Hi, we need a self-driving floor scrubber for a contract cleaner working in shopping centres and hospitals. They run the machines and pay for the repairs themselves. It should wash, sweep up crumbs and grit, and dry in one pass, because nobody will sweep first. We'd build about 200 a year and sell at a middle price. We're a small sheet-metal and plastics shop: that volume won't pay for big moulds, and two fitters build each machine.

It has to scrub at least 300 mm wide, carry about 17 litres of clean water, run 2.5 hours on a charge and travel at 1.1 m/s. Sites have 1:8 ramps and 1 m aisles it must turn round in. Keep it inside 600 wide, 800 long and 1,400 high, and under 95 kg dry, so that two people can get it into a van. It must stop before a stair edge even if the computer has hung, and the stop button must cut the drive without software. It works among the public, so make it look friendly.

Some things are fixed. The docks have two 20 A charging pads, for contacts 112 x 15 mm centred 349 and 385 mm above the floor, and an infrared beacon at 421 mm. Some sites have no dock, so it needs a plug-in charge point too. Our navigation uses a 103 mm lidar puck with a 1/4-20 thread between two 4 mm dowels 88.9 mm apart, and it needs a clear view all round. Cleaners must be able to take out the brushes and the water pick-up by hand, with the machine standing on the floor. A technician must reach the battery and electronics with it standing there too, and a dead machine has to be wheeled away by one person.

## Design

**What the brief means in loads**

I take 77 kg dry as the design mass. A tally of the pieces comes nearer 87 kg, so climbing and braking are worked at 87 + 17 = 104 kg and tipping at 77 kg. A 1:8 ramp then pulls back with 104 x 9.81 x 0.124 = 127 N.

**Decisions**

1. **Two brush rollers with a drawer between them.** Counter-rotating rollers sweep grit into a hopper; discs only scrub. A single 300 mm disc, the smallest allowed, also takes 300 mm of length. Two 70 mm rollers 113 mm apart take 183. The disc's extra 117 mm would push a 717 mm machine past 800. The rollers are 350 long, and the curved squeegee behind them is 430 wide, so it gathers the whole track.

2. **Drive wheels near the middle, castors at the corners.** The axle lies 60 mm ahead of the lidar, and the farthest corner is about 400 mm from the turning centre. With driven wheels in the rear castors' place, the nose would stand 622 mm from that centre, too far for a 1 m aisle.

3. **Sprung wheel arms.** With four castors on the floor, a rigid middle wheel would hang in the air at the foot of a ramp: 262 x 300 / 562 x 0.125 = 17.5 mm. Each wheel therefore swings on a 22 mm aluminium arm, 20 mm down and 17 up before its rubber stop touches.
   - The spring is squeezed 32 mm at about 5 N/mm, which gives 160 N. With the wheel's own weight each tyre carries about 190 N.
   - The pivot is 105 mm high and 200 behind the axle, so driving takes only 105/200 of its force off the tyres. The ramp needs a friction of 127 / (380 - 67) = 0.41, before rolling drag.
   - Each wheel needs 127/2 x 0.085 = 5.4 N m. The gearless hub motors give 7, and 20 at peak.
   - Stiffer springs would grip better but unload the castors, which hold the body upright.

4. **A brush deck that floats on its weight.** The actuator could press the brushes down, but 500 N at the middle of the links is 250 N at the deck. With the deck's own 85 N and a friction of 0.5, each roller would need 335/2 x 0.5 x 0.035 = 2.9 N m, above its 2.4 N m peak. So the actuator's upper pin rides in a 30 mm slot and can only lift.
   - The weight alone asks 0.7 N m of each roller. A 0.4 N m motor through a 3:1 belt gives about 1.1.
   - Lifting takes 2 x 85 = 170 N of the actuator's 500.
   - The 30 mm stroke moves the deck 60: 35 to the floor and 25 for dips and bristle wear.
   - An acetal gimbal gives 4 degrees each way in pitch and roll. A steel bridge balances the motors, so the brushes press evenly.

5. **A squeegee lifted by a cord.** A second actuator pulls on a 71 mm lever: 500 x 0.071 = 35.5 N m, or about 30 after friction, against about 9 for the squeegee and its spring. When the cord goes slack, weight and spring press the blades down, and two small wheels set how far they bend.

6. **Tanks stacked, battery low in front.** Two tanks of this footprint side by side measure 620 mm, over the width limit. In line with the battery they take 168 + 310 + 283 = 761 mm, leaving 39 for bumper, covers and handle. So battery and clean tank stand on the base at 250 mm, and the recovery tank on a shelf at 500, from where it drains by its own head. The price is that the water climbs 250 mm during work.

7. **A welded base with a bolted tower.** The base is 3 mm S235 with 4.8 mm legs, cheeks and hangers, because castors, wheel arms and lifts must stay in line. Above it, four 30 x 30 profile posts carry each floor, so each tank goes in from above before the next floor closes over it. The lidar has its own mast on the top floor; removing the hood doesn't disturb it.

8. **Formed covers.** The large covers are 3 mm vacuum-formed ABS. Injection moulds for them are ruled out by the volume, and hand-laid glass fibre would cost the fitters' hours. The black hood carries a smoked window and two lit ring eyes.

9. **Stopping without the computer.** Both contacts of the stop button lie in the contactor's coil circuit. Cliff sensors give a signal only while they see floor, and gate the wheel driver without any processor between. The front pair looks about 375 mm ahead of the castors. Braking at 2.5 m/s2 from 1.1 m/s takes 1.11² / 5 = 0.25 m, which leaves 0.13 m, or 0.12 s, for reaction.

10. **Power.** A 25.6 V, 60 Ah battery holds 1,536 Wh. At an estimated mean of 450 W that is 3.4 hours when new; the true draw decides whether this leaves room for ageing. A diode module keeps contact bars and charging socket dead when nothing is plugged in.

**Making, at 200 a year**

- Chassis, floors and most brackets: laser-cut and bent steel, powder coated.
- Deck housing, links and squeegee clamps: stainless 304, since they live in dirty water. Pins are turned from 303.
- Wheel arms and squeegee body: milled 6061.
- Tanks: rotationally moulded HDPE. I allow 3 mm of play at each side, as such mouldings stray by about 1 %.
- Most other plastic parts: injection moulded or sintered PA12; acetal pieces are turned or sawn.
- Bought: hub motors with encoder and parking brake, castors, actuators, brush motors, brushes, fan, pump, drivers, computer and sensors.

**Assembly, from the wheels up**

1. Weld and coat the chassis; add castors, lower posts, pump and valve.
2. Fit bumper, cord lift, brake release and wheel modules.
3. Hang squeegee, links, actuator and brush deck.
4. Add battery, clean tank, shelf with fan, upper posts, power panel, recovery tank and ducts.
5. Fit the electronics panel, then the top plate with computer and lidar mast.
6. Run cables up the posts and through grommets in the floors, with loops at deck and wheel arms. The suction hose stretches with the squeegee.
7. Fit out each cover on the bench, then mount and connect it. Brushes and hopper go in last.

**Service**

- *Brushes and hopper:* a magnetic flap in the right side comes off. The deck stops where its shafts are level with a brush lying on the floor. One thumb screw frees each brush's end plate and one the hopper.
- *Squeegee:* two thumb screws, reached through an arch in the back. Changing the rubber blades then takes a hex key.
- *Battery and electronics:* six screws free console, hood and front shell. With its strap loosened, the battery lifts forward over a 14 mm stop.
- *Dead robot:* a lever in the rear arch releases both parking brakes by cable.

**Check against the brief**

The model that follows still lacks five changes named below: castors further out under a wider body, the safety scanner, the speed limits, a larger recovery tank and a higher lidar. All five must be in before its release.

- Wash, sweep and dry in one pass: laid out for, not yet shown. Grit picked up and water left behind, also in turns, are to be tested.
- Scrub width 300: met, 350.
- Water, 17 litres: met for clean water carried, about 17 (0.298 x 0.298 x 0.211 m, less the hose notch), though some 1.5 stay below the outlet. The recovery tank's switch trips near 13 litres (0.298 x 0.271 x 0.169 m, less an inner column and draft), so on a smooth floor it may need draining before the clean tank is empty. It must grow by at least 2.5 litres, some 33 mm in height.
- 2.5 hours: not shown. The fan's rated 280 W, the brushes' 2 x 0.7 x 105 = 147 and the computer's 35 alone make 462 W, above my estimate. At 80 % of its capacity the battery holds 1,536 x 0.8 = 1,229 Wh, or 2.7 hours at 450 W; a 50 Ah one would be down to 1,024 Wh and 2.3 hours. The mean draw is to be tested: above about 490 W (1,229 / 2.5) the aged battery falls short, and the fan must run slower or the battery grow.
- 1.1 m/s: met, 750 deg/s on a 170 mm wheel.
- 1:8 ramp: torque met. Wet grip is to be tested, and the rubber stop takes the last half millimetre at a crest.
- 1 m aisle: met, about 0.8 m swept, and at most 0.9 with the wider body (2 x √(0.3² + 0.338²)).
- 600 x 800 x 1,400: met, 542 x 717 x 1,229 over bumper, handle and lidar. Moving the castors out will use up most of the spare width.
- 95 kg dry: both estimates lie below it, but the scanner and the wider body come on top; to be weighed with them.
- Dock, plug-in charging and lidar interfaces: met in size and place. The contact faces lie about 23 mm behind the bumper's nose, so the dock's pads must reach over it. The buyer has to tell us whether they do; if not, the bars must come forward on springs that yield further than the bumper's 8 mm, as fixed ones would keep a wall off the bumper.
- Lidar view: missed toward the rear corners, elsewhere to be tested. The fin over its cable ends at the window's lower edge, as 9 mm more could hide the lowest beams to the rear. Its roof is therefore only just over 2 mm thick, and lies close over the cable. The hood rises to about 1,145 mm at its rear corners, 240 from the lidar's axis, where a beam 15 degrees down, the usual lowest, would pass at about 1,130. The lidar must stand some 20 mm higher.
- Hand removal, access on the floor: met by layout. Six screws, three covers and a strap for a battery is slower than I'd like.
- Wheeling away: the brakes come free, but the push is still to be measured with deck and squeegee down. The brushes alone then drag with 85 x 0.5 = 43 N, and a 1:8 ramp adds 127.
- Stair edge: met on paper going forward on a dry, level floor, where full braking with water needs a friction of 0.50. The 0.12 s left for reaction is short and is to be tested. Missed at full speed down a 1:8 ramp, where it would need about 0.66, and in reverse, where braking unloads the tyres and would need 260 / (380 - 137) = 1.07, and the rear sensors look only about 240 mm ahead of the castors. Speed must be cut in both cases, and while it scrubs, by the wheel driver, told by a tilt switch and a switch on the brush deck, not by the computer; the driver needs inputs for this, and the limits are to be worked out from measured wet grip. The robot must pull away at well under 9.81 x 0.124 = 1.2 m/s2, which would hide a 1:8 slope from the tilt switch.
- Stop button: met, it drops the contactor that feeds the wheel driver.
- Friendly look: to be tried on people.
- Middle price: not costed. Parts, the two fitters' hours and likely repairs must be priced before release.

Two weak spots remain. The castors' half track is about 145 mm, so a steady side push of about 77 x 9.81 x 0.145 = 110 N at 1 m overturns the dry robot, and the sprung wheels let its far castors lift well before that. The castors must move outward and the body widen to just under 600 mm. With room to swivel they then stand about 220 mm from the middle, which bears 77 x 9.81 x 0.22 = 166 N. A harder push still overturns it, so how hard people lean on it is to be tested before release. The bumper's switches open after 2 mm, and the 6 mm left only protect below about 0.17 m/s (√(2 x 2.5 x 0.006)); above that, stopping relies on the sensors. So a safety-rated scanner that sees beyond the longest braking distance must act on the wheel driver directly, as the cliff sensors do, and slow it to what the bumper can still stop; a full stop would keep the robot off its dock. Room for the scanner behind the skirt is still to be checked, and it will raise the price.

design.py (build123d, millimetres) builds the pieces and their assembly, and ends with product, the parts list, where each made piece names the folder of its shop programs. Its other words: bodies: what moves as one, the first standing still; joins: how the copies of a body hold; joints: a tree, each at 0 in the pose drawn; loops: pins that close a linkage; couples: gears, screws, belts and cables; rolls: how it runs on the floor; springs: their two ends; cables: drawn only; order: each copy with the way it comes from, and how far; show: about six seconds of the product at work; along: threaded on before the wire is fixed; carries: the load of its use; yearly: how many are made in a year; spec: the ratings, loads, sizes and flows of such a product; drives: what moves each axis; tools: tool points with their payload. Part 1 of 6:

FILE: design.py
"""Upright floor-scrubbing robot: formed ABS covers on a welded chassis and a profile frame. Front is -Y, its left side +X."""
import math
from contextlib import contextmanager
from functools import cache
from itertools import accumulate

from build123d import *


# ---------------------------------------------------------------- covers
WALL = 3                     # formed ABS
SEAM = 0.5                   # each cover stands back this far from a seam
HALF = 242                   # half width of the body between the creases
CROWN = 3500                 # radius of the front in plan
HEM_Z = 59                   # lower edge of the side and rear covers
REAR_TANGENT, REAR_SEAM = 224, 230
BACK_Y, BACK_LEAN = 257, 0.024                # the flat back, at the floor and per mm of height
# height, front, front corner radius
BODY_ROWS = [(30, -362, 60), (230, -366, 61), (430, -361, 67), (630, -351, 77), (830, -331, 90), (1030, -287, 107), (1130, -258, 116)]
FRONT_SEAM = [(-299, 240), (-301, 330), (-299, 450), (-292, 620), (-279, 750), (-261, 860), (-238, 970)]
# outer edge of the belt, which sweeps up the side and fades: x, y, z, slope of its bevel
BELT_ROWS = [(0, -380, 289, 41), (70, -379.5, 289, 41), (130, -378, 289, 41), (178, -376, 289, 41), (210, -371, 289, 42), (232, -360, 289, 43), (246, -341, 291, 43),
             (251, -317, 299, 41), (252.8, -290, 322, 38), (254.3, -262, 367, 35), (255, -226, 445, 31), (253, -188, 524, 25), (250, -145, 607, 20),
             (247, -98, 691, 14), (244.5, -50, 761, 10), (243, 2, 829, 7), (241, 54, 889, 6)]
BEVEL_RUN, CREASE_R = 33, 6
# raised flank: its face leans in toward the top and the back; outline as y, z, slope of the bevel
FLANK_X, FLANK_AT, FLANK_LEAN, FLANK_ROOT = 264, (-270, 60), (0.013, 0.019), 240
FLANK_EDGES = [[(-264, 30, 38), (-246, 152, 34), (-224, 265, 28), (-191, 368, 23), (-148, 470, 20), (-101, 564, 18), (-42, 663, 15), (25, 756, 12), (98, 840, 9), (200, 945, 7)],
               [(222, 905, 12)], [(220, 828, 14), (188, 761, 15), (145, 667, 18), (102, 563, 22), (69, 455, 24), (47, 356, 26), (39, 290, 28)], [(46, 258, 30)],
               [(120, 177, 35)], [(145, 169, 42)], [(211, 169, 42)], [(211, 30, 42)]]
SHIELD_Z, SHIELD_HALF, SHIELD_R, SHIELD_SLOPE = 445, 160, 66, 28
SHIELD_FLOOR, SHIELD_LEAN = -349.5, 2.55      # floor of the recess at SHIELD_Z
BAND_Z = (226, 248)
SKIRT_Z = 80
HOOD_Z, HOOD_TILT = 1043, 22.3                # plane of the hood's rim
# over that plane: height, front, half width, front corner radius, back
HOOD_ROWS = [(-20, -356, 244.5, 108, 173), (80, -283, 232.5, 121, 145), (180, -201, 220.5, 134, 117)]
HOOD_CROWN, HOOD_BACK_R, HOOD_EDGE_R = 2800, 46, 7
DOME_Z, DOME_TILT, DOME_ACROSS, DOME_ALONG = 1142, 8, 2300, 3400
PLINTH_Z, PLINTH_Y, PLINTH_R, PLINTH_SPREAD, PLINTH_END = 1149, -22, 60, 27, 96
PLINTH_FLANK = [(0, 0, 0), (4, -1, 30), (7, -4, 55), (11, -10, 55), (17, -17, 42), (26, -24, 30), (38, -30, 22), (54, -36, 20)]   # out, down, slope
CONSOLE_AT, CONSOLE_TILT, CONSOLE_HIGH, CONSOLE_BACK, CONSOLE_R, CONSOLE_DRAFT = (225, 1000), -31, 50, 67, 62, 4
FACE_TOP, FACE_BOTTOM, FACE_HALF, FACE_R, TRIM_WIDE = 1073, 982, (120, 187), 24, 9
EYE_X, EYE_Z, EYE_D, EYE_SPLIT = 60, 1027, (44, 28), 4
SLOT_Z, SLOT_WIDE = (568, 826), 26
IR_Z, IR_SIZE = 421, (54, 20)
BAR_Z, BAR_SIZE = (385, 349), (112, 15)
CAMERA_Z = 886
BROW_Z, BROW_SEAM = 851, (1.2, 0.4)           # the hairline seam under the camera is a groove, so wide and deep
POD_Z, POD_SIZE, POD_FRONT_X, POD_SIDE_Y, POD_HIGH = 268, (56, 26), 123, (-268, 175), (182, 893)
DOT_AT, DOT_D = (159, 262), 9
HATCH_AT, HATCH_SIZE, HATCH_R = (-117, 227), (88, 68), 14
TAIL_LIGHT_Y, TAIL_LIGHT_Z = 214, (192, 215)

HOOD_PLANE = Plane(Pos(0, 0, HOOD_Z) * Rot(HOOD_TILT, 0, 0))
CONSOLE_PLANE = Plane(Pos(0, *CONSOLE_AT) * Rot(CONSOLE_TILT, 0, 0))
X, Y, Z = Vector(1, 0, 0), Vector(0, 1, 0), Vector(0, 0, 1)


def sin(degrees):
    return math.sin(math.radians(degrees))


def cos(degrees):
    return math.cos(math.radians(degrees))


def tan(degrees):
    return math.tan(math.radians(degrees))


def block(x, y, z):
    """A box between pairs of limits."""
    (x0, x1), (y0, y1), (z0, z1) = sorted(x), sorted(y), sorted(z)
    return Solid.make_box(x1 - x0, y1 - y0, z1 - z0, Plane((x0, y0, z0)))


def rod(d, start, way, length):
    return Solid.make_cylinder(d / 2, length, Plane(start, z_dir=way))


def above(plane, gap=0):
    """All that lies over a plane."""
    return block((-900, 900), (-1500, 1500), (gap, 1500)).moved(plane.location)


def plan(z, front, half, r, back, back_r, crown):
    """A level outline: crowned front, round corners, straight sides and back."""
    big, c = Vector(0, front + crown, z), Vector(half - r, front + crown - math.sqrt((crown - r) ** 2 - (half - r) ** 2), z)
    out, k = (c - big).normalized(), Vector(half - back_r, back - back_r, z)
    right = [c + out * r, c + (out + X).normalized() * r, c + X * r, k + X * back_r, k + (X + Y).normalized() * back_r, k + Y * back_r]
    left = [Vector(-p.X, p.Y, z) for p in right[::-1]]
    arc, line = Edge.make_three_point_arc, Edge.make_line
    return Wire([arc(left[5], (0, front, z), right[0]), arc(*right[:3]), line(*right[2:4]), arc(*right[3:]), line(right[5], left[0]), arc(*left[:3]), line(*left[2:4]), arc(*left[3:])])


def lean(rows, k, column):
    """How much wider than the wall a level cut through it is, at one row."""
    a, b = rows[max(k - 1, 0)], rows[min(k + 1, len(rows) - 1)]
    return math.hypot(1, (b[column] - a[column]) / (b[0] - a[0]))


def back_y(z):
    return BACK_Y + BACK_LEAN * z


@cache
def trunk(inset):
    """The plain body; every skin solid is given for an inset from the outside."""
    return Solid.make_loft([plan(z, front + inset * lean(BODY_ROWS, k, 1), HALF - inset, r - inset, back_y(z) - inset, back_y(z) - REAR_TANGENT - inset, CROWN - inset)
                            for k, (z, front, r) in enumerate(BODY_ROWS)])


def belt_edge(inset, run=0, level=None):
    """The belt's edge from side to side, or the line a run further up its bevel; with level, its outline at that height."""
    rows = [(-x, y, z, a) for x, y, z, a in BELT_ROWS[:0:-1]] + BELT_ROWS
    points = [Vector(r[:3]) for r in rows]
    steps = [0, *accumulate((b - a).length for a, b in zip(points, points[1:]))]
    edge, moved = Edge.make_spline(points, parameters=steps), []
    for p, row in zip(points, rows):
        way = edge.tangent_at(p)
        out = way.cross(Z).normalized()
        up = out.cross(way)
        q = p - out * inset if level else p - out * (inset + run * tan(row[3])) + up * (run - inset * tan(row[3] / 2))
        moved.append(Vector(q.X, q.Y, level or q.Z))
    return Edge.make_spline(moved, parameters=steps)


@cache
def belt(inset):
    with BuildPart() as part:
        add(Solid.extrude(Face.make_surface_from_curves(belt_edge(inset), belt_edge(inset, BEVEL_RUN)), (0, 0, -900)))
        add(block((-300, 300), (-400, 300), (-700, 40)), mode=Mode.SUBTRACT)
        fillet(part.edges().sort_by_distance(belt_edge(inset) @ 0.5)[0], CREASE_R - inset)
    return part.part


@cache
def belt_prism(inset, z0, z1):
    edge = belt_edge(inset, level=z0)
    return Solid.extrude(Face(Wire([edge, Edge.make_line(edge @ 1, edge @ 0)])), (0, 0, z1 - z0))


def flank_x(y, z):
    return FLANK_X - FLANK_LEAN[0] * (y - FLANK_AT[0]) - FLANK_LEAN[1] * (z - FLANK_AT[1])


@cache
def flank(inset):
    rows = [row for edge in FLANK_EDGES for row in edge]
    points, top, root = [Vector(0, y, z) for y, z, _ in rows], [], []
    for k, (p, (y, z, slope)) in enumerate(zip(points, rows)):
        a, b = X.cross((p - points[k - 1]).normalized()), X.cross((points[(k + 1) % len(rows)] - p).normalized())
        out = (a + b) / (1 + a.dot(b))
        q = p - out * inset * tan(slope / 2)
        top.append(q + X * (flank_x(q.Y, q.Z) - inset))
        root.append(q + out * ((flank_x(y, z) - FLANK_ROOT) / tan(slope)) + X * (FLANK_ROOT - inset))
    wires = []
    for ring in (root, top):
        edges, k = [], 0
        for edge in FLANK_EDGES:
            run, k = ring[k:k + len(edge)], k + len(edge)
            edges += [Edge.make_spline(run, parameters=list(range(len(run))))] if len(run) > 1 else []
            edges.append(Edge.make_line(run[-1], ring[k % len(ring)]))
        wires.append(Wire(edges))
    with BuildPart() as part:
        add(Solid.make_loft(wires, ruled=True))
        fillet(part.faces().sort_by(SortBy.AREA)[-2].edges(), CREASE_R - inset)
    return part.part


SHIELD_PLANE = Plane((0, SHIELD_FLOOR, SHIELD_Z), x_dir=X, z_dir=(0, -cos(SHIELD_LEAN), sin(SHIELD_LEAN)))


@cache
def shield(inset):
    """The recess in the front: deepest at its foot, it runs out toward the top."""
    with BuildPart() as part:
        for out in (-10, 18):
            grow = (out - 7) / tan(SHIELD_SLOPE) + inset / sin(SHIELD_SLOPE)
            with BuildSketch(SHIELD_PLANE.offset(out)) as outline:
                Polygon((-SHIELD_HALF - grow, -grow), (SHIELD_HALF + grow, -grow), (SHIELD_HALF + grow + 14, 450), (-SHIELD_HALF - grow - 14, 450), align=None)
                fillet(outline.vertices().group_by(Axis.Y)[0], SHIELD_R + grow)
        loft(ruled=True)
        with BuildSketch(Plane(SHIELD_PLANE.from_local_coords((0, -80, 0)), x_dir=X, z_dir=SHIELD_PLANE.y_dir)):
            with BuildLine():
                sag = CROWN - inset - math.sqrt((CROWN - inset) ** 2 - 230 ** 2)
                ThreePointArc((-230, inset + sag), (0, inset), (230, inset + sag))
                Polyline((230, inset + sag), (230, 60), (-230, 60), (-230, inset + sag))
            make_face()
        extrude(amount=600, mode=Mode.SUBTRACT)
    return part.part


@cache
def front_form(inset):
    with BuildPart() as part:
        add(trunk(inset))
        add(belt(inset))
        add(block((-300, 300), (-400, -200), (200, 1010)), mode=Mode.INTERSECT)
        add(shield(inset), mode=Mode.SUBTRACT)
    return part.part


@cache
def side_form(inset):
    with BuildPart() as part:
        add(trunk(inset))
        add(belt(inset))
        add(flank(inset))
        add(block((205, 300), (-330, 250), (45, 1110)), mode=Mode.INTERSECT)
    return part.part


@cache
def hood_wall(inset):
    rows = HOOD_ROWS
    return Solid.make_loft([plan(h, front + inset * lean(rows, k, 1), half - inset, r - inset, back - inset * lean(rows, k, 4), HOOD_BACK_R - inset, HOOD_CROWN - inset)
                            for k, (h, front, half, r, back) in enumerate(rows)]).moved(HOOD_PLANE.location)


def plinth(inset):
    """The mound under the lidar: a round nose whose flanks spread toward the back and sink into the dome."""
    wires = []
    for out, down, slope in PLINTH_FLANK:
        r, z = PLINTH_R + out - inset * sin(slope), PLINTH_Z + down - inset * cos(slope)
        x, y = r * cos(PLINTH_SPREAD), PLINTH_Y - r * sin(PLINTH_SPREAD)
        tail = x + (PLINTH_END - y) * tan(PLINTH_SPREAD)
        corners = [(x, y, z), (tail, PLINTH_END, z), (-tail, PLINTH_END, z), (-x, y, z)]
        wires.append(Wire([Edge.make_three_point_arc(corners[3], (0, PLINTH_Y - r, z), corners[0]), *(Edge.make_line(a, b) for a, b in zip(corners, corners[1:]))]))
    return Solid.make_loft(wires)


@cache
def hood_form(inset):
    with BuildPart() as dome:
        with BuildSketch(Plane.XZ):
            with BuildLine():
                sag = DOME_ACROSS - inset - math.sqrt((DOME_ACROSS - inset) ** 2 - 300 ** 2)
                ThreePointArc((-300, -inset - sag), (0, -inset), (300, -inset - sag))
                Polyline((300, -inset - sag), (300, -400), (-300, -400), (-300, -inset - sag))
            make_face()
        revolve(axis=Axis((0, 0, -DOME_ALONG), X), revolution_arc=16)
    cap = dome.part.rotate(Axis((0, 0, -DOME_ALONG), X), -6).moved(Pos(0, 0, DOME_Z) * Rot(DOME_TILT, 0, 0))
    with BuildPart() as part:
        add(hood_wall(inset))
        add(cap, mode=Mode.INTERSECT)
        fillet(part.faces().sort_by(Axis.Z)[-1].edges(), HOOD_EDGE_R - inset)
        add(plinth(inset))
    return part.part


@cache
def console_form(inset):
    with BuildPart() as part:
        for h in (-12, CONSOLE_HIGH - inset):
            less = inset + h * tan(CONSOLE_DRAFT)
            with BuildSketch(CONSOLE_PLANE.offset(h)):
                with Locations((0, CONSOLE_BACK - 170)):
                    RectangleRounded(2 * (HALF - less), 2 * (170 - less), CONSOLE_R - less)
        loft(ruled=True)
        fillet(part.faces().sort_by(Axis(CONSOLE_PLANE.origin, CONSOLE_PLANE.z_dir))[-1].edges(), CONSOLE_HIGH - 4 - inset)
    return part.part


# ---------------------------------------------------------------- the covers, cut from the skin
FIT = 0.2                                     # play round what is let into a cover
SKIRT_END = ((-280, SKIRT_Z), (-254, BAND_Z[0]))
BAND_END = -249
VENT_Z, VENT_DEEP, VENT_RIB, VENT_X, VENT_SLANT = (134, 174), 5, (147, 161), (136, 178), 25
VENT_END = (249.5, -329)
CAMERA_HOLE = (94, 34)
BAR_STUD_X, BAR_HOLE = 36, 8
PROBE_D, PROBE_X, PROBE_HOLE = 17, 14, 20
SIDE_PROBES = [(y + dy, POD_Z) for y in POD_SIDE_Y for dy in (-PROBE_X, PROBE_X)] + [(POD_HIGH[0], POD_HIGH[1] + dz) for dz in (-PROBE_X, PROBE_X)]
BAR_STUDS = [(x, z) for x in (-BAR_STUD_X, BAR_STUD_X) for z in BAR_Z]
DOOR_Z, DOOR_WIDE = (275, 840), 330           # service opening in the back
REAR_POD, REAR_DOT = (193, 100), (194, 158)   # sensors that watch the way back, outside the rear castors
REAR_ARCH, REAR_ARCH_R = (120, 200), 25       # half width and top of the opening in the rear hem, for the squeegee and the brake release
FLAP_END, FLAP_HIGH, FLAP_R = -110, 117, 8    # the right panel's whole lower front corner comes off, for brushes and hopper
SCREEN_SIZE, SCREEN_AT, STOP_AT = (166, 86), (0, -36), (-156, -36)   # on the console
CONSOLE_SCREWS = [(x, -36) for x in (-114, 114)]
HOOD_SCREW = (150, 30)                        # in the hood's back, across and over its rim
LIDAR_D, LIDAR_CABLE, LIDAR_NOTCH, GROMMET_D = 103, (0, 68), 16, 14
FACE_LEAN = 14
WINDOW_T, TRIM_T, BOND = 1.6, 2.6, 0.1        # window and trim are bonded on the formed hood, without a rebate
FACE_PLANE = Plane(Pos(0, -288, EYE_Z) * Rot(90 - FACE_LEAN, 0, 0))
BACK_PLANE = Plane((0, BACK_Y, 0), x_dir=-X, z_dir=(0, 1, -BACK_LEAN))
CONSOLE_TOP = CONSOLE_PLANE.offset(CONSOLE_HIGH)


def belt_y(x):
    return belt_prism(0, *BAND_Z).find_intersection_points(Axis((x, -500, BAND_Z[0] + 5), Y))[0][0].Y


@cache
def front_holes():
    with BuildSketch(Plane.XZ) as holes:
        with Locations((0, sum(SLOT_Z) / 2)):
            SlotOverall(SLOT_Z[1] - SLOT_Z[0], SLOT_WIDE, rotation=90)
        with Locations((0, IR_Z)):
            RectangleRounded(*IR_SIZE, 4)
        with Locations((0, CAMERA_Z)):
            RectangleRounded(*CAMERA_HOLE, 4)
        with Locations([(x + dx, POD_Z) for x in (-POD_FRONT_X, POD_FRONT_X) for dx in (-PROBE_X, PROBE_X)]):
            Circle(PROBE_HOLE / 2)
        with Locations((-DOT_AT[0], DOT_AT[1]), DOT_AT):
            Circle(DOT_D / 2)
        with Locations(BAR_STUDS):
            Circle(BAR_HOLE / 2)
    return holes.sketch


def behind_seam(gap):
    """All that lies behind the seam between the front and the sides."""
    with BuildSketch(Plane.YZ) as region:
        with BuildLine():
            seam = Spline([(y + gap, z) for y, z in FRONT_SEAM])
            Polyline(seam @ 1, (FRONT_SEAM[-1][0], 1200), (400, 1200), (400, 0), (FRONT_SEAM[0][0] + gap, 0), seam @ 0)
        make_face()
    return region.sketch


@cache
def top_line(back):
    """The top edge of the front shell or of the rear cover, seen along Y: it runs under the hood or the console."""
    plane, way, xs = (CONSOLE_PLANE, -1, (0, 100, 160, 185, 200, 215, 226, 233, 238)) if back else (HOOD_PLANE, 1, (0, 60, 120, 150, 175, 195, 212, 224, 232))
    hits = [trunk(0).find_intersection_points(Axis(plane.from_local_coords((x, -400 * way - 100, -SEAM - FIT)), plane.y_dir * way))[0][0] for x in xs]
    half = [Vector(p.X, 0, p.Z) for p in hits]
    half.append(half[-1] + (half[-1] - half[-2]).normalized() * 22)
    return Edge.make_spline([Vector(-p.X, 0, p.Z) for p in half[:0:-1]] + half)


def over_top(back):
    line = top_line(back)
    a, b = line @ 0, line @ 1
    return Face(Wire([line, Edge.make_line(b, b + Z * 200), Edge.make_line(b + Z * 200, a + Z * 200), Edge.make_line(a + Z * 200, a)]))


def make_front_shell():
    with BuildPart() as part:
        add(front_form(0))
        add(block((-300, 300), (-400, -220), (BAND_Z[1] + FIT, 1000)), mode=Mode.INTERSECT)
        add(front_form(WALL), mode=Mode.SUBTRACT)
        extrude(behind_seam(-SEAM), 300, both=True, mode=Mode.SUBTRACT)
        extrude(over_top(False), 400, dir=-Y, mode=Mode.SUBTRACT)
        extrude(front_holes(), 400, mode=Mode.SUBTRACT)
        add(block((-300, 300), (-400, -220), (BROW_Z - BROW_SEAM[0] / 2, BROW_Z + BROW_SEAM[0] / 2)) - trunk(BROW_SEAM[1]), mode=Mode.SUBTRACT)
    return part.part


def flap_opening(less):
    with BuildSketch(Plane.YZ) as opening:
        with Locations((FLAP_END - less, HEM_Z + FLAP_HIGH - less)):
            RectangleRounded(250, 2 * FLAP_HIGH, FLAP_R - less, align=Align.MAX)
    return opening.sketch


@cache
def side_outline(hatch):
    """The side panel seen from the side, with its openings."""
    hood, console = HOOD_PLANE.offset(-SEAM), CONSOLE_PLANE.offset(-SEAM)
    on = lambda plane, y: (y, plane.origin.Z - (y - plane.origin.Y) * plane.z_dir.Y / plane.z_dir.Z)
    (y0, z0), (y1, z1) = SKIRT_END
    with BuildSketch(Plane.YZ) as outline:
        Polygon((y0 + SEAM - (y1 - y0) * (z0 - HEM_Z) / (z1 - z0), HEM_Z), (REAR_SEAM - SEAM, HEM_Z), (REAR_SEAM - SEAM, 1200), (-330, 1200), (-330, BAND_Z[1] + FIT),
                (BAND_END + 4, BAND_Z[1] + FIT), (y1 + SEAM, z1 - 2), align=None)
        fillet([v for v in outline.vertices() if abs(v.X - BAND_END - 4) < 0.1], 3.5)
        add(Plane.YZ.to_local_coords(behind_seam(SEAM)), mode=Mode.INTERSECT)
        for plane in (hood, console):
            Polygon(on(plane, -400), on(plane, 300), (300, 1500), (-400, 1500), align=None, mode=Mode.SUBTRACT)
        with Locations(SIDE_PROBES):
            Circle(PROBE_HOLE / 2, mode=Mode.SUBTRACT)
        if hatch:
            with Locations(HATCH_AT):
                RectangleRounded(HATCH_SIZE[0] + 4, HATCH_SIZE[1] + 2, HATCH_R + 1, mode=Mode.SUBTRACT)
        else:
            add(Plane.YZ.to_local_coords(flap_opening(0)), mode=Mode.SUBTRACT)
    return outline.sketch


@cache
def side_panel(hatch):
    with BuildPart() as part:
        add(side_form(0))
        extrude(side_outline(hatch), 300, dir=X, mode=Mode.INTERSECT)
        add(side_form(WALL), mode=Mode.SUBTRACT)
    return part.part


def make_left_panel():
    return side_panel(True)


def make_right_panel():
    with BuildPart() as part:
        mirror(side_panel(False), Plane.YZ)
    return part.part


def belt_band(rows):
    """A solid round the belt's outline through (inset, height) rows."""
    edges = [belt_edge(inset, level=z).trim(0.2, 0.8) for inset, z in rows]
    return Solid.make_loft([Wire([e, Edge.make_line(e @ 1, e @ 0)]) for e in edges], ruled=True)


def vent(inset):
    """The slotted recess in the skirt's left corner, with a rib along its middle."""
    lip, (z0, z1), (r0, r1) = inset * tan(22.5), VENT_Z, VENT_RIB
    ramp = lambda x, way: Plane((x, belt_y(x), z0), z_dir=(way * cos(VENT_SLANT), -2.2, -way * sin(VENT_SLANT)))
    with BuildPart() as rib:
        add(belt_band([(inset + VENT_DEEP + 1, r0 - 1 + lip), (inset + 2, r0 + 3 + lip), (inset + 2, r1 - 3 - lip), (inset + VENT_DEEP + 1, r1 + 1 - lip)]))
        add(above(ramp(VENT_X[1], -1), -inset), mode=Mode.SUBTRACT)
    with BuildPart() as part:
        add(block((100, 280), (-400, -290), (z0 - 2.5 - lip, z1 + 2.5 + lip)))
        add(belt_band([(inset - 3, z0 - 3 - lip), (inset + VENT_DEEP, z0 + VENT_DEEP - lip), (inset + VENT_DEEP, z1 - VENT_DEEP + lip), (inset - 3, z1 + 3 + lip)]), mode=Mode.SUBTRACT)
        add(rib.part, mode=Mode.SUBTRACT)
        add(above(ramp(VENT_X[0], 1), -inset), mode=Mode.INTERSECT)
        add(above(Plane((*VENT_END, 0), z_dir=(0.35, -1, 0)), -inset), mode=Mode.INTERSECT)
    return part.part


@cache
def skirt_form(inset):
    recess = vent(inset)
    with BuildPart() as part:
        add(belt_prism(inset, SKIRT_Z - 15, BAND_Z[0] + 15))
        add([recess, recess.mirror(Plane.YZ)], mode=Mode.SUBTRACT)
    return part.part


def make_skirt():
    (y0, z0), (y1, z1) = SKIRT_END
    with BuildPart() as part:
        add(skirt_form(0))
        with BuildSketch(Plane.YZ):
            Polygon((-400, z0), (y0 - SEAM, z0), (y1 - SEAM, z1 - FIT), (-400, z1 - FIT), align=None)
        extrude(amount=300, both=True, mode=Mode.INTERSECT)
        add(skirt_form(WALL), mode=Mode.SUBTRACT)
    return part.part


def make_light_band():
    with BuildPart() as part:
        add(belt_prism(0, *BAND_Z))
        add(block((-300, 300), (-400, SKIRT_END[1][0] - SEAM), (0, 400)), mode=Mode.INTERSECT)
        add(belt_prism(WALL, BAND_Z[0] - 5, BAND_Z[1] + 5), mode=Mode.SUBTRACT)
    return part.part


@cache
def rear_holes():
    with BuildSketch(Plane.XZ) as holes:
        with Locations((0, sum(DOOR_Z) / 2)):
            RectangleRounded(DOOR_WIDE, DOOR_Z[1] - DOOR_Z[0], 20)
        with Locations((0, REAR_ARCH[1])):
            RectangleRounded(2 * REAR_ARCH[0], REAR_ARCH[1] - HEM_Z + REAR_ARCH_R, REAR_ARCH_R, align=(Align.CENTER, Align.MAX))
        with Locations([(x, z + dz) for x, z in mirrored(*REAR_POD) for dz in (-PROBE_X, PROBE_X)]):
            Circle(PROBE_HOLE / 2)
        with Locations(mirrored(*REAR_DOT)):
            Circle(DOT_D / 2)
        with Locations((-190, sum(TAIL_LIGHT_Z) / 2), (190, sum(TAIL_LIGHT_Z) / 2)):
            Circle(2.6)
        with Locations([(-DOOR_WIDE / 2 - HINGE_SCREW[0], (v + dv) / math.hypot(1, BACK_LEAN)) for v in DOOR_HINGES for dv in (-HINGE_SCREW[1], HINGE_SCREW[1])], mirrored(*HANDLE_AT)):
            Circle(2.75)
    return holes.sketch


def make_rear_cover():
    with BuildPart() as part:
        add(trunk(0))
        add(block((-300, 300), (REAR_SEAM + SEAM, 400), (HEM_Z, 1000)), mode=Mode.INTERSECT)
        add(trunk(WALL), mode=Mode.SUBTRACT)
        extrude(over_top(True), 400, dir=Y, mode=Mode.SUBTRACT)
        extrude(rear_holes(), -400, mode=Mode.SUBTRACT)
    return part.part


@cache
def hood_holes():
    """The opening by which the hood lifts over the lidar and its lead, and those behind the eyes."""
    with BuildSketch(Plane.XY.offset(PLINTH_Z + 10)) as top:
        Circle(LIDAR_D / 2 + 1)
        with Locations((0, LIDAR_CABLE[1] / 2)):
            SlotCenterToCenter(LIDAR_CABLE[1], LIDAR_NOTCH, rotation=90)
    with BuildSketch(FACE_PLANE.offset(10)) as face:
        with Locations((-EYE_X, 0), (EYE_X, 0)):
            Circle(EYE_D[0] / 2 + 2)
    return top.sketch, face.sketch


@cache
def hood_back():
    """The flat back of the hood, at the height of its two screws."""
    return surface(hood_wall(0), HOOD_PLANE.from_local_coords((0, 400, HOOD_SCREW[1])), -HOOD_PLANE.y_dir)


def make_hood():
    """Built on the plane of its rim."""
    with BuildPart() as shell:
        add(hood_form(0))
        add(above(HOOD_PLANE, SEAM), mode=Mode.INTERSECT)
        add(hood_form(WALL), mode=Mode.SUBTRACT)
        for holes in hood_holes():
            extrude(holes, -25, mode=Mode.SUBTRACT)
        add(bores(5.5, [hood_back().from_local_coords(p) for p in mirrored(HOOD_SCREW[0], 0, 1)], -hood_back().z_dir, WALL + 2), mode=Mode.SUBTRACT)
    with BuildPart() as part:
        add(HOOD_PLANE.to_local_coords(shell.part))
    return part.part


@cache
def console_holes():
    with BuildSketch(CONSOLE_TOP.offset(5)) as holes:
        with Locations(SCREEN_AT):
            RectangleRounded(*SCREEN_SIZE, 3)
        with Locations(STOP_AT):
            Circle(11.15)
        with Locations((-STOP_AT[0], STOP_AT[1])):
            Circle(8.1)
        with Locations(CONSOLE_SCREWS):
            Circle(2.75)
    return holes.sketch


def make_console():
    """Built on the plane of its rim."""
    with BuildPart() as shell:
        add(console_form(0))
        add(above(CONSOLE_PLANE, SEAM), mode=Mode.INTERSECT)
        add(console_form(WALL), mode=Mode.SUBTRACT)
        add(above(HOOD_PLANE, -SEAM), mode=Mode.SUBTRACT)
        extrude(console_holes(), -15, mode=Mode.SUBTRACT)
    with BuildPart() as part:
        add(CONSOLE_PLANE.to_local_coords(shell.part))
    return part.part


def face_outline(grow, top):
    """The face seen square on: a trapezium with round lower corners."""
    low, high = ((z - EYE_Z) / cos(FACE_LEAN) for z in (FACE_BOTTOM, FACE_TOP))
    slope = (FACE_HALF[1] - FACE_HALF[0]) / (high - low)
    half = lambda v: FACE_HALF[0] + slope * (v - low) + grow * math.hypot(1, slope)
    high -= top
    with BuildSketch(FACE_PLANE.offset(20)) as outline:
        Polygon((-half(low - grow), low - grow), (half(low - grow), low - grow), (half(high), high), (-half(high), high), align=None)
        fillet(outline.vertices().group_by(Axis.Y)[0], FACE_R + grow)
    return outline.sketch


def eye_arcs(grow):
    """One eye: two half rings."""
    with BuildSketch() as arcs:
        Circle(EYE_D[0] / 2 + grow)
        Circle(EYE_D[1] / 2 - grow, mode=Mode.SUBTRACT)
        Rectangle(60, EYE_SPLIT - 2 * grow, mode=Mode.SUBTRACT)
        fillet(arcs.vertices(), 1.5 + grow)
    return arcs.sketch


@cache
def window_outline():
    with BuildSketch(FACE_PLANE.offset(20)) as outline:
        add(FACE_PLANE.offset(20).to_local_coords(face_outline(0, 0)))
        with Locations((-EYE_X, 0), (EYE_X, 0)):
            add(eye_arcs(FIT), mode=Mode.SUBTRACT)
    return outline.sketch


def make_face_window():
    """Built on the plane of the face."""
    with BuildPart() as shell:
        extrude(window_outline(), -110)
        add(hood_wall(-WINDOW_T - BOND), mode=Mode.INTERSECT)
        add(hood_wall(-BOND), mode=Mode.SUBTRACT)
    with BuildPart() as part:
        add(FACE_PLANE.to_local_coords(shell.part))
    return part.part


def make_face_trim():
    """Built on the plane of the face."""
    with BuildPart() as shell:
        extrude(face_outline(TRIM_WIDE, 0.7), -110, taper=-0.7)
        extrude(face_outline(FIT + 0.7, -5), -110, taper=0.7, mode=Mode.SUBTRACT)
        add(hood_wall(-TRIM_T - BOND), mode=Mode.INTERSECT)
        add(hood_wall(-BOND), mode=Mode.SUBTRACT)
    with BuildPart() as part:
        add(FACE_PLANE.to_local_coords(shell.part))
    return part.part


# ---------------------------------------------------------------- helpers for plain features
STEEL_PLATE, STEEL_SHEET, STEEL_THIN, DECK_SHEET = 4.76, 3.04, 2.28, 1.9


def mirrored(x, *rest):
    return [(x, *rest), (-x, *rest)]


def bores(d, starts, way, length):
    return [rod(d, start, way, length) for start in starts]


def bent(points, t):
    """The section of a bent sheet from its middle line; every bend has an inside radius of 1.1 t."""
    p = [Vector(*q) for q in points]
    ways = [(b - a).normalized() for a, b in zip(p, p[1:])]
    pairs = list(zip([ways[0], *ways], [*ways, ways[-1]]))
    side = [Z.cross(a + b) / (1 + a.dot(b)) * (t / 2) for a, b in pairs]
    with BuildSketch() as section:
        with BuildLine():
            Polyline([q + s for q, s in zip(p, side)] + [q - s for q, s in zip(p, side)][::-1], close=True)
        make_face()
        for q, s, (a, b) in list(zip(p, side, pairs))[1:-1]:
            inner = s if a.cross(b).Z > 0 else -s
            for corner, r in ((q + inner, 1.1 * t), (q - inner, 2.1 * t)):
                fillet(section.vertices().sort_by_distance(corner)[0], r)
    return Sketch() + Face(section.face().outer_wire())


def lobes(*circles):
    """The outline round circles (x, y, r), given anticlockwise."""
    runs = []
    for (x0, y0, r0), (x1, y1, r1) in zip(circles, [*circles[1:], circles[0]]):
        turn = math.atan2(y1 - y0, x1 - x0) - math.acos((r0 - r1) / math.hypot(x1 - x0, y1 - y0))
        runs.append(turn)
    at = lambda c, turn: Vector(c[0] + c[2] * math.cos(turn), c[1] + c[2] * math.sin(turn))
    edges = []
    for k, c in enumerate(circles):
        sweep = (runs[k] - runs[k - 1]) % math.tau
        edges += [Edge.make_three_point_arc(at(c, runs[k - 1]), at(c, runs[k - 1] + sweep / 2), at(c, runs[k])), Edge.make_line(at(c, runs[k]), at(circles[(k + 1) % len(circles)], runs[k]))]
    return Face(Wire(edges))


def turned(profile):
    """A solid of revolution about Z from (radius, z) corners."""
    with BuildPart() as part:
        with BuildSketch(Plane.XZ):
            Polygon(*profile, align=None)
        revolve(axis=Axis.Z)
    return part.part


def facing(at, way, x=None):
    """The place that puts a piece's origin at a point, with its Z along a direction."""
    return Plane(at, x_dir=x, z_dir=way).location


def swung(degrees, y, z):
    """A turn about a line along X."""
    return Pos(0, y, z) * Rot(degrees, 0, 0) * Pos(0, -y, -z)


def surface(solid, start, way):
    """The plane that touches a skin solid where a ray meets it, with its Y pointing up."""
    point, normal = solid.find_intersection_points(Axis(start, way))[0]
    return Plane(point, x_dir=Z.cross(normal), z_dir=normal)


# ---------------------------------------------------------------- layout of the inside
BASE_Z, SHELF_Z, TOP_Z = 250, 500, 870        # upper faces of the three floors
BASE_UNDER = BASE_Z - STEEL_SHEET
BASE_HALF, BASE_Y, SHELF_HALF, SHELF_Y = 222, (-356, 250), 212, (-275, 255)
POST, POSTS = 30, mirrored(180, -205) + mirrored(180, 215)
LUG_X, LUG_HIGH = 196, 16
SIDE_LUGS = {BASE_Z: (110,), SHELF_Z: (-250, 170), TOP_Z: (-160, 30)}
FLANK_LUG_Y, CORNER_LUG, FRONT_LUG, REAR_LUG_X, REAR_LUG_REACH = -30, (190, -332), (110, -262), 125, 29
PEG_D, PEG_LONG, PEG_HOLE = 8, 10, 8.4        # the front shell stands on two pegs, and comes off once its two top screws are out
KEYHOLE, KEYHOLE_SLIDE, KEYHOLE_LIFT = (6.4, 11.5), 12, 9.5           # the side panels' lower lugs hook into these with shoulder screws
UPPER_LUG_Z = TOP_Z - STEEL_THIN - LUG_HIGH
INSERT_HOLES = {4: 5, 5: 6}                   # catalogue holes for heat-set inserts M4 and M5
CLINCH_HOLES = {4: 5.4, 5: 6.4}               # and for self-clinching nuts
CARRIER_SCREWS = mirrored(60, -346) + mirrored(160, -344)
BATTERY, BATTERY_Y, BATTERY_STRAP_Y = (260, 168, 210), -254, -228     # 24 V 60 Ah LiFePO4 case
TANK_HALF, TANK_HIGH, TANK_R, TANK_PLAY = 155, 220, 16, 3            # the play takes the 1 % by which a rotational moulding strays
TANK_WALLS = {True: 4.5, False: 6}            # clean tank, recovery tank
TANK_CORNER, TANK_DRAFT, TANK_PARTING = {True: 28, False: 24}, {True: 1.5, False: 1}, {True: TANK_HIGH / 2, False: 28}      # a low parting leaves a flat wall for the clean-out
CLEAN_Y, DIRTY_Y, TANK_STRAP_Y, STRAP_WIDE, STRAP_FOOT = (-115, 195), (-198, 85), (-5, -140), 30, 34
PAD_FREE, PAD_SQUEEZED, PAD_X = 10, 7, 112
FILLER, FLOAT_SWITCH, FULL_SWITCH = (95, 136), (-100, -80), (112, -10)
CLEAN_OUT = (68, 115)                         # in the recovery tank's back wall, facing the door: across, and over the tank's foot
DUCT_Y, DUCT_R, DUCT_TURNS = 160, 65, (11.5, 0)                       # the ducts end over the suction hose and over the fan
FILTER_AT, DRAIN_AT = (-105, 30), (36, 7)     # across, and over the tank's foot
FAN_AT, FAN_FEET = (-100, DUCT_Y), [(48 * cos(a), 48 * sin(a)) for a in (90, 210, 330)]
TANK_PORTS = [(x - 2 * DUCT_R * sin(a), DUCT_Y - 2 * DUCT_R * cos(a)) for x, a in zip((0, FAN_AT[0]), DUCT_TURNS)]
PUMP_AT, VALVE_AT = (-184, -145), (-184, -88)
EXHAUST_OUT, EXHAUST_D, NOZZLE_AT, NOZZLE_HOLE = 83, 32, (-66, 218), 34
SUCTION_SLOT, SUCTION_SLOT_Y, SHELF_BAY, SHELF_WINDOW = (104, 80), 156, ((-30, 143), (34, 231)), ((-100, 100), (-160, 0))
LOOM_Y, LOOM_X, LOOM_SLOT, WATER_HOLE, LEVEL_HOLE, FAN_HOLE, DRAIN_HOLDER = -280, 171, (74, 28), (-120, -135), (-175, -80), (-44, 240), (95, 230)
TIE_X, TIE_Y, TIE_D, TIE_HOLE = 158, (-35, -180), 24, 6.4
BOX_Y, BOX_HALF, BOX_SCREW = -221, 164, (150, -238)
POWER_X, POWER_Y, POWER_LOW, POWER_SCREWS = (45, 160), 202, 308, [(65, 240), (140, 240)]
LIDAR_Z, LIDAR_PLATE, LIDAR_SCREWS = 1157, 12.7, [(x, y) for x in (-24, 24) for y in (-24, 24)]
MAST_FOOT, MAST_HALF, MAST_TOP = 125, 40, LIDAR_Z - LIDAR_PLATE
CONSOLE_FOOT_Y, HANDLE_FEET, HOOD_FOOT_Y, HOOD_PEG = 109, mirrored(60, 238), (156, 174), (60, -262)

# running gear
WHEEL_D, WHEEL_WIDE, WHEEL_X, AXLE_Y = 170, 40, 208, -60
AXLE_Z = WHEEL_D / 2
ARM_X, ARM_WIDE, ARM_PIVOT, ARM_STOP, ARM_SWING, ARM_TOP = 186, 22, (140, 105), 56, (-5, 6), 105
PIN_D, PIN_HOLE, PIVOT_HOLE, BUSH_D, BUSH_FLANGE, AXLE_D = 8, 8.1, 8.2, 10, 1, 16
ARM_PIN_D, ARM_PIN_HOLE, ARM_TUBE_D, ARM_TUBE_LONG, SLEEVE_D = 12, 12.1, 22, 44, 18
ARM_BUSH_D, ARM_BUSH_LONG, ARM_BUSH_FLANGE = 16, 12, 2
CHEEK_X = ARM_TUBE_LONG / 2 + ARM_BUSH_FLANGE + FIT
SEAT_T, SPRING = 3, {"wire": 3.8, "outer": 36, "active_coils": 11, "free_length": 168}
CASTOR_D, CASTOR_WIDE, CASTOR_HIGH, CASTOR_TRAIL, CASTOR_HOLE = 45, 28, 52, 16, 10.5
CASTORS = mirrored(140, -338) + mirrored(150, 224)
FLOOR_Z = CASTOR_HIGH + STEEL_PLATE
FRONT_WEB_Y, TOE_INSET, TOE_WING_Y, GUSSET_X = -298, 6, -318, 45
REAR_WEB_Y, REAR_TOE_Y, REAR_LEG_X, REAR_BEAM_Z, REAR_GUSSET_Z = BASE_Y[1] - 4, 208, (133, 177), 205, 85
REAR_WEB_FRONT = REAR_WEB_Y - STEEL_PLATE
RELEASE_SIZE, RELEASE_LONG, RELEASE_SCREWS, RELEASE_SWING = (40, 24, 48), 48, mirrored(12, 34), 80      # the lever that frees both parking brakes by hand
RELEASE_AT = Vector(70, REAR_WEB_FRONT - RELEASE_SIZE[1] / 2, 192)
BUMPER_TRAVEL, BUMPER_END, BUMPER_GUIDE, BUMPER_SCREW, SWITCH_SCREW = 8, -295, (110, -350), (62, -362), (62, -321)
BUMPER_Z = FLOOR_Z + FIT
BUMPER_SPRING = {"wire": 1, "outer": 10, "active_coils": 10, "free_length": 44}
BUMPER_SPRING_X, BUMPER_SPRING_Y, BUMPER_SWITCH_X, BUMPER_AXIS_Z, POCKET_D = 45, (-358, -322), 80, 68, 10.5
BUMPER_BLOCK_Y, BUMPER_BLOCK_HIGH, SWITCH_BLOCK_Y, SWITCH_BLOCK_HIGH, BLOCK_HALF = (-368, -352), 17, (-330, -312), 20, 95
SWITCH_GAP, SWITCH_LONG = 10, 28              # from magnet to switch at rest; the switch is set to open at 8
BUMPER_SWITCH_Y = BUMPER_BLOCK_Y[1] + SWITCH_GAP + SWITCH_LONG
CLIFF_DIP, CLIFF_TOE, CLIFF_BACK, CLIFF_SIZE, CLIFF_SCREW, CLIFF_NOSE = 40, 16, 24, (12, 16, 14), 12, 0.4

# brush deck, drawn raised; at work it floats on its weight, and can sink DECK_RESERVE below the floor's level
DECK_Y, DECK_LIFT, DECK_RESERVE, ROLLER_D, ROLLER_LONG, ROLLER_GAP = -189, 35, 25, 70, 350, 113
ROLLER_Z = DECK_LIFT + ROLLER_D / 2
DECK_TOP, DECK_HEM, DECK_HALF, END_X, END_T = ROLLER_Z + 46, ROLLER_Z - 21, 97, 176.5, 9.53
BELT_PITCH, PULLEY_TEETH, BELT_CENTRES, BELT_X = 3, (14, 42), 92.03, 193     # HTD 3M, 90 teeth
MOTOR_Z, MOTOR_SCREW, BELT_TAKE_UP, MOTOR_WASHER, PULLEY_HUB = ROLLER_Z + BELT_CENTRES, 16, 1, 1.6, (16, 7)
MOTOR_SHAFT, MOTOR_FLAT = 6.35, 2.7
BEARING_D, BEARING_WIDE, BEARING_BORE = 18.99, 7, 10                  # press seat of double-row ball bearing 3800
PILOT_D, DOG_Z, DOG_D, DOG_PRESS, DOG_LONG = 12, -10, 4, 3.97, 26     # a brush slides onto a pilot at each end, and a cross pin drives it
DRIVE_PILOT, IDLER_PILOT, FUNNEL = (26, 9, 4), (18, 3, 9), (24, 5)    # length, taper and tip; the funnel in a brush's end finds the drive's tip from 10 mm off
DECK_SCREW_Z, SPRAY_AT = (DECK_HEM + 10, DECK_TOP - 26), (-85, DECK_TOP + 4)
BRIDGE_WIDE, BRIDGE_HALF, BRIDGE_HIGH, BRIDGE_SCREW_Y, BRIDGE_THREAD = 45, 80, 40, 20, 12
IDLER_HALF, IDLER_HOLE_Y, IDLER_HOLE_Z, IDLER_DOWEL, IDLER_PRESS = 37, 17, DECK_TOP + 15, (5, 16), 4.97
HOPPER_HALF, HOPPER_Z, HOPPER_WALL, HOPPER_TAB, HOPPER_PEG = 18.5, (DECK_HEM, ROLLER_Z + 9), 2, 6, (8, ROLLER_Z - 4)
GUARD_X, GUARD_DEEP, GUARD_WALL, GUARD_HALF, GUARD_TOP, GUARD_DRAIN = END_X + END_T, 16.5, 2.5, 25.5, MOTOR_Z + 28, (4, 2)
GUARD_SCREWS = [(0, DECK_TOP - 20), (0, DECK_TOP + 10)]
ROLL_Z, PITCH_Z, LINK_GAP, LINK_LONG, FLOAT = 135, 165, 45, 100, 4
LINK_HIGH = 25                                # the raised links' ends stand so far over their roots
LINK_RISE = math.degrees(math.asin(LINK_HIGH / LINK_LONG))
LINK_ROOT = (DECK_Y + LINK_LONG * cos(LINK_RISE), PITCH_Z - LINK_HIGH)
LIFT_PIN = ((DECK_Y + LINK_ROOT[0]) / 2, (PITCH_Z + LINK_ROOT[1]) / 2 + LINK_GAP)
BLOCK_WIDE, BLOCK_DEEP = 30, 24
INNER_X = BLOCK_WIDE / 2 + FIT                # hangers and coupler plates stand here, the links outside them
OUTER_X = INNER_X + STEEL_PLATE + BUSH_FLANGE + FIT
ACTUATOR_DEAD, ACTUATOR_D, EYE_WIDE = 130, 30, 16                     # between its pins, a drawn-in actuator is so much longer than its stroke
STROKE = FLOAT_SLOT = (DECK_LIFT + DECK_RESERVE) / 2                  # once the brushes stand, the actuator's pin rises in a slot that takes its whole stroke: it never presses on the deck
ACTUATOR_LONG = ACTUATOR_DEAD + STROKE
CHANGE_STROKE = DECK_LIFT / 2                 # held here by its potentiometer, the deck hangs with its pilots at the height of a brush that lies on the floor
FLOAT_RISE = 24                               # from where the brushes touch the floor, until the housing meets the hangers

# squeegee, drawn lowered about its hinge and placed raised
SQUEEGEE_HINGE, SQUEEGEE_RAISE, BLADE_FLEX, SWING_Y, SWING, SWING_STOP = (-45, 58), 12, 1.5, 10, 15, 26
SQUEEGEE_Y, SQUEEGEE_R, SQUEEGEE_HALF, SQUEEGEE_DEEP, SQUEEGEE_Z = 135, 750, 215, 32, (14, 39.4)
BLADE_T, BLADE_HIGH, CLAMP_Z, CLAMP_ANGLES, SQUEEGEE_SCREW_X = 3, 38, 28, (-15, -8.5, -2, 2, 8.5, 15), 40
SPIGOT_D, SUCTION_D, END_SEAL = 35, 25, (10, SQUEEGEE_DEEP - 0.5, 8)   # the seals stay 1.6 over the floor when the support wheels stand on it
SQUEEGEE_SLOT = (5.5, 14, 10)                 # the body's two thumb screws slide into open slots: width, mouth, and length before it widens
LIFT_BLOCK_Z = SQUEEGEE_Z[1] + STEEL_PLATE + FIT
PRESS_SPRING, PRESS_EYE_Y, PRESS_PIN = {"wire": 3, "outer": 20, "active_coils": 28, "free_length": 118}, -67, (-70, 232)      # adds 20 N to the squeegee's weight
SUPPORT_AT, SUPPORT_D, SUPPORT_WIDE, SUPPORT_Z = (62, 88), 25, 12, 16                   # two wheels on threaded stems set how far the blades lay over
CORD_AT, CORD_TURN, CORD_PULLEY, CORD_PINS, CORD_Z = (0, 22), 35, 12, (150, 215), BASE_UNDER - STEEL_SHEET - FIT - ACTUATOR_D / 2
CORD_STROKE, CORD_FLANGE, KEEPER_GAP = 20, 15, 0.6                    # 16.7 lower the squeegee, the rest lets it follow a dip; the rod stops 12 short of the pulley
CORD_ROD_Y = CORD_PINS[1] - ACTUATOR_DEAD - CORD_STROKE


# ---------------------------------------------------------------- chassis and frame
def rear_lug_y(z):
    return back_y(z) - WALL - REAR_LUG_REACH


def lug_holes(z):
    return [point for y in SIDE_LUGS[z] for point in mirrored(LUG_X, y)]


def strap_screws(half, y):
    return mirrored(half + STRAP_FOOT - 9, y)


def keyholes(z, t, places):
    with BuildPart() as part:
        with BuildSketch(Plane.XY.offset(z)):
            with Locations([(x, y + KEYHOLE_SLIDE / 2) for x, y in places]):
                SlotCenterToCenter(KEYHOLE_SLIDE, KEYHOLE[0], rotation=90)
            with Locations([(x, y + KEYHOLE_SLIDE) for x, y in places]):
                Circle(KEYHOLE[1] / 2)
        extrude(amount=-t)
    return part.part


BASE_NUTS = strap_screws(BATTERY[0] / 2, BATTERY_STRAP_Y) + strap_screws(TANK_HALF, TANK_STRAP_Y[0])
SHELF_NUTS = strap_screws(TANK_HALF, TANK_STRAP_Y[1]) + mirrored(*BOX_SCREW)

TIES = [point for y in TIE_Y for point in mirrored(TIE_X, y)]


def make_base_plate():
    t = STEEL_SHEET
    with BuildPart() as part:
        with BuildSketch(Plane.XZ.offset(-BASE_Y[1])):
            add(bent([(-BASE_HALF + t / 2, BASE_Z - 28), (-BASE_HALF + t / 2, BASE_Z - t / 2), (BASE_HALF - t / 2, BASE_Z - t / 2), (BASE_HALF - t / 2, BASE_Z - 28)], t))
        extrude(amount=BASE_Y[1] - BASE_Y[0], dir=-Y)
        with BuildSketch(Plane.XY.offset(BASE_Z - 40)) as corners:
            Polygon((180, BASE_Y[0]), (206, BASE_Y[0] + 14), (206, -312), (240, -312), (240, BASE_Y[0]), align=None)
            with Locations((226, BASE_Y[1])):
                Rectangle(40, 40)
            mirror(about=Plane.YZ)
        extrude(amount=50, dir=Z, mode=Mode.SUBTRACT)
        with BuildSketch(Plane.XY.offset(BASE_Z)):
            with Locations(mirrored(LOOM_X, LOOM_Y)):
                SlotOverall(*LOOM_SLOT)
            with Locations((0, LIFT_PIN[0])):
                Circle(19)
            with Locations((0, SUCTION_SLOT_Y)):
                SlotOverall(*SUCTION_SLOT, rotation=90)
            with Locations(NOZZLE_AT):
                Circle(NOZZLE_HOLE / 2)
            with Locations(TIES):
                Circle(TIE_HOLE / 2)
            with Locations(WATER_HOLE):
                Circle(GROMMET_D / 2)
            with Locations(POSTS):
                Circle(4.5)
            with Locations(mirrored(*CORNER_LUG)):
                Circle(PEG_HOLE / 2)
            with Locations(mirrored(REAR_LUG_X, rear_lug_y(BASE_Z))):
                Circle(2.75)
            with Locations(CARRIER_SCREWS, [(x + dx, y) for x, y in (PUMP_AT, VALVE_AT) for dx in (-12, 12)]):
                Circle(2.25)
            with Locations(BASE_NUTS, mirrored(ARM_X, AXLE_Y)):
                Circle(CLINCH_HOLES[5] / 2)
        extrude(amount=-t, mode=Mode.SUBTRACT)
        add(keyholes(BASE_Z, t, lug_holes(BASE_Z) + mirrored(LUG_X, FLANK_LUG_Y)), mode=Mode.SUBTRACT)
    return part.part


def leg(web, toe, half, wings=None):
    """A bent plate that reaches down from the base to a pair of castors."""
    t, way = STEEL_PLATE, math.copysign(1, toe - web)
    with BuildPart() as part:
        with BuildSketch(Plane.YZ):
            add(bent([(web + way * t / 2, BASE_UNDER), (web + way * t / 2, CASTOR_HIGH + t / 2), (toe, CASTOR_HIGH + t / 2)], t))
        extrude(amount=half, both=True)
        if wings:
            add(wings)
        add(bores(CASTOR_HOLE, [(x, y, 40) for x, y in CASTORS if abs(y - toe) < 50], Z, 20), mode=Mode.SUBTRACT)
    return part.part


def make_front_leg():
    """Its toe spreads under the bumper, and carries the bumper's guide screws and the switch block."""
    x, y = BUMPER_SCREW
    with BuildPart() as part:
        add(leg(FRONT_WEB_Y, -362, 165, belt_prism(TOE_INSET, CASTOR_HIGH, FLOOR_Z) & block((-300, 300), (-400, TOE_WING_Y), (0, 100))))
        with BuildSketch(Plane.XZ.offset(-FRONT_WEB_Y)):
            with Locations(mirrored(104, 182)):
                RectangleRounded(80, 80, 15)
        extrude(amount=STEEL_PLATE, mode=Mode.SUBTRACT)
        add(bores(5, mirrored(*BUMPER_GUIDE, 40), Z, 20) + bores(4, mirrored(*SWITCH_SCREW, 40), Z, 20), mode=Mode.SUBTRACT)
        add(bores(13, mirrored(x, y + BUMPER_TRAVEL / 2, 40), Z, 20), mode=Mode.SUBTRACT)      # room for screw tips
    return part.part


def make_gusset():
    """A pair of them leads a knock on the bumper or a castor from the front leg back into the base, over the deck."""
    y, low = FRONT_WEB_Y, DECK_TOP + 19
    with BuildPart() as part:
        with BuildSketch(Plane.YZ) as outline:
            Polygon((y, BASE_UNDER), (y, low), (y + 12, low), (y + 83, BASE_UNDER - 21), (y + 173, BASE_UNDER - 13), (y + 173, BASE_UNDER), align=None)
            fillet(outline.vertices().sort_by_distance((83 + y, BASE_UNDER - 21, 0))[0], 40)
        extrude(amount=STEEL_PLATE / 2, both=True)
    return part.part


def make_rear_leg():
    """A portal: its beam stiffens the base's rear edge, and a hand reaches the squeegee between its legs. The cord actuator's rear pin goes in through the slot."""
    pin = on_channel(CORD_PINS[1], CORD_Z)
    with BuildPart() as part:
        add(leg(REAR_WEB_Y, REAR_TOE_Y, REAR_LEG_X[1]))
        with BuildSketch(Plane.XZ.offset(-REAR_WEB_Y)):
            with Locations((0, REAR_BEAM_Z)):
                RectangleRounded(2 * REAR_LEG_X[0], REAR_BEAM_Z, REAR_ARCH_R, align=(Align.CENTER, Align.MAX))
            with Locations((round(pin.X + (REAR_WEB_Y - STEEL_PLATE / 2 - pin.Y) / tan(CORD_TURN)), CORD_Z)):
                SlotOverall(36, 15)
            with Locations([(RELEASE_AT.X + x, RELEASE_AT.Z + z) for x, z in RELEASE_SCREWS]):
                Circle(2.25)
        extrude(amount=REAR_WEB_Y - REAR_TOE_Y, mode=Mode.SUBTRACT)
    return part.part


def make_rear_gusset():
    """Leads a knock on a rear castor forward into the base, and is the wheel arm's inner cheek too."""
    (y, z), web = ARM_PIVOT, REAR_WEB_FRONT
    with BuildPart() as part:
        with BuildSketch(Plane.YZ) as outline:
            Polygon((y - 15, z - 16), (y + 15, z - 16), (y + 19, z + 95), (web - 14, REAR_GUSSET_Z), (web, REAR_GUSSET_Z), (web, BASE_UNDER), (y - 52, BASE_UNDER), align=None)
            fillet([v for v in outline.vertices() if abs(v.X - y) < 20], 12)
            with Locations((y, z), (y, z + ARM_STOP)):
                Circle(ARM_PIN_HOLE / 2, mode=Mode.SUBTRACT)
        extrude(amount=STEEL_PLATE)
    return part.part


def make_wheel_cheek():
    y, z = ARM_PIVOT
    with BuildPart() as part:
        with BuildSketch(Plane.YZ) as outline:
            Polygon((y - 15, z - 16), (y + 15, z - 16), (y + 20, BASE_UNDER), (y - 52, BASE_UNDER), align=None)
            fillet(outline.vertices().group_by(Axis.Y)[0], 12)
            with Locations((y, z), (y, z + ARM_STOP)):
                Circle(ARM_PIN_HOLE / 2, mode=Mode.SUBTRACT)
        extrude(amount=STEEL_PLATE)
    return part.part


def make_lift_hanger():
    (y, z), (sy, sz) = LINK_ROOT, SQUEEGEE_HINGE
    with BuildPart() as part:
        with BuildSketch(Plane.YZ) as outline:
            Polygon((y - 14, BASE_UNDER), (y - 14, z - 10), (sy - 13, z - 10), (sy - 13, sz - 12), (sy + 13, sz - 12), (sy + 22, BASE_UNDER), align=None)
            fillet([v for v in outline.vertices() if v.Y < BASE_UNDER - 1], 10)
            with Locations((y, z), (y, z + LINK_GAP), (sy, sz), PRESS_PIN):
                Circle(PIN_HOLE / 2, mode=Mode.SUBTRACT)
        extrude(amount=STEEL_PLATE)
    return part.part


def make_actuator_post():
    """The raised deck hangs in the foot of its slot."""
    y, z = LIFT_PIN[0], LIFT_PIN[1] + ACTUATOR_LONG
    with BuildPart() as part:
        with BuildSketch(Plane.YZ) as outline:
            Polygon((y - 17, BASE_Z), (y + 17, BASE_Z), (y + 13, z + FLOAT_SLOT + 14), (y - 13, z + FLOAT_SLOT + 14), align=None)
            fillet(outline.vertices().group_by(Axis.Y)[-1], 10)
            with Locations((y, z + FLOAT_SLOT / 2)):
                SlotCenterToCenter(FLOAT_SLOT - 0.3, PIN_D + 0.3, rotation=90, mode=Mode.SUBTRACT)
        extrude(amount=STEEL_PLATE)
    return part.part


CORD_PLACE = Pos(*CORD_AT, 0) * Rot(0, 0, CORD_TURN)
KEEPER = (CORD_FLANGE + KEEPER_GAP + PIN_D / 2) * sin(45)
# the pulley's axle, the actuator's rest and its rear pin, and a keeper that shuts the slack cord into its groove
CORD_PIN_PLACES = [(CORD_PULLEY, CORD_Z - CORD_PULLEY), (CORD_PINS[0], CORD_Z - ACTUATOR_D / 2 - PIN_D / 2), (CORD_PINS[1], CORD_Z), (CORD_PULLEY - KEEPER, CORD_Z - CORD_PULLEY + KEEPER)]


def on_channel(y, z):
    return Plane(CORD_PLACE).from_local_coords((0, y, z))


def make_cord_channel():
    """Carries the squeegee's actuator and cord pulley under the base."""
    t, x, end = STEEL_SHEET, OUTER_X + STEEL_SHEET / 2, 14
    with BuildPart() as part:
        with BuildSketch(Plane.XZ.offset(end)):
            add(bent([(-x, CORD_Z - 32), (-x, BASE_UNDER - t / 2), (x, BASE_UNDER - t / 2), (x, CORD_Z - 32)], t))
        extrude(amount=CORD_PINS[1] + 2 * end, dir=Y)
        add(bores(PIN_HOLE, [(-40, y, z) for y, z in CORD_PIN_PLACES], X, 80), mode=Mode.SUBTRACT)
    return part.part


def stop(high):
    t = STEEL_THIN
    with BuildPart() as part:
        with BuildSketch(Plane.YZ):
            add(bent([(t / 2, high), (t / 2, t / 2), (16, t / 2)], t))
        extrude(amount=25, both=True)
    return part.part


def make_stop_angle():
    """Keeps a tank or the battery from sliding."""
    return stop(28)


def make_battery_stop():
    """Low enough for the battery to be lifted over it and out to the front, under its loosened strap."""
    return stop(14)


def post_section():
    """30 x 30 profile with four 8 mm slots."""
    with BuildSketch() as section:
        RectangleRounded(POST, POST, 2)
        with PolarLocations(0, 4):
            Polygon((16, -4), (16, 4), (12.8, 4), (12.8, 8.2), (10.4, 8.2), (6.4, 4.2), (6.4, -4.2), (10.4, -8.2), (12.8, -8.2), (12.8, -4), align=None, mode=Mode.SUBTRACT)
        Circle(3.4, mode=Mode.SUBTRACT)
    return section.sketch


POST_THREAD, POST_LONG = 22, (SHELF_Z - STEEL_THIN - BASE_Z, TOP_Z - STEEL_THIN - SHELF_Z)


def post(length):
    with BuildPart() as part:
        extrude(post_section(), length)
        add([rod(8, (0, 0, 0), Z, POST_THREAD), rod(8, (0, 0, length), -Z, POST_THREAD)], mode=Mode.SUBTRACT)
    return part.part


def make_lower_post():
    return post(POST_LONG[0])


def make_upper_post():
    return post(POST_LONG[1])
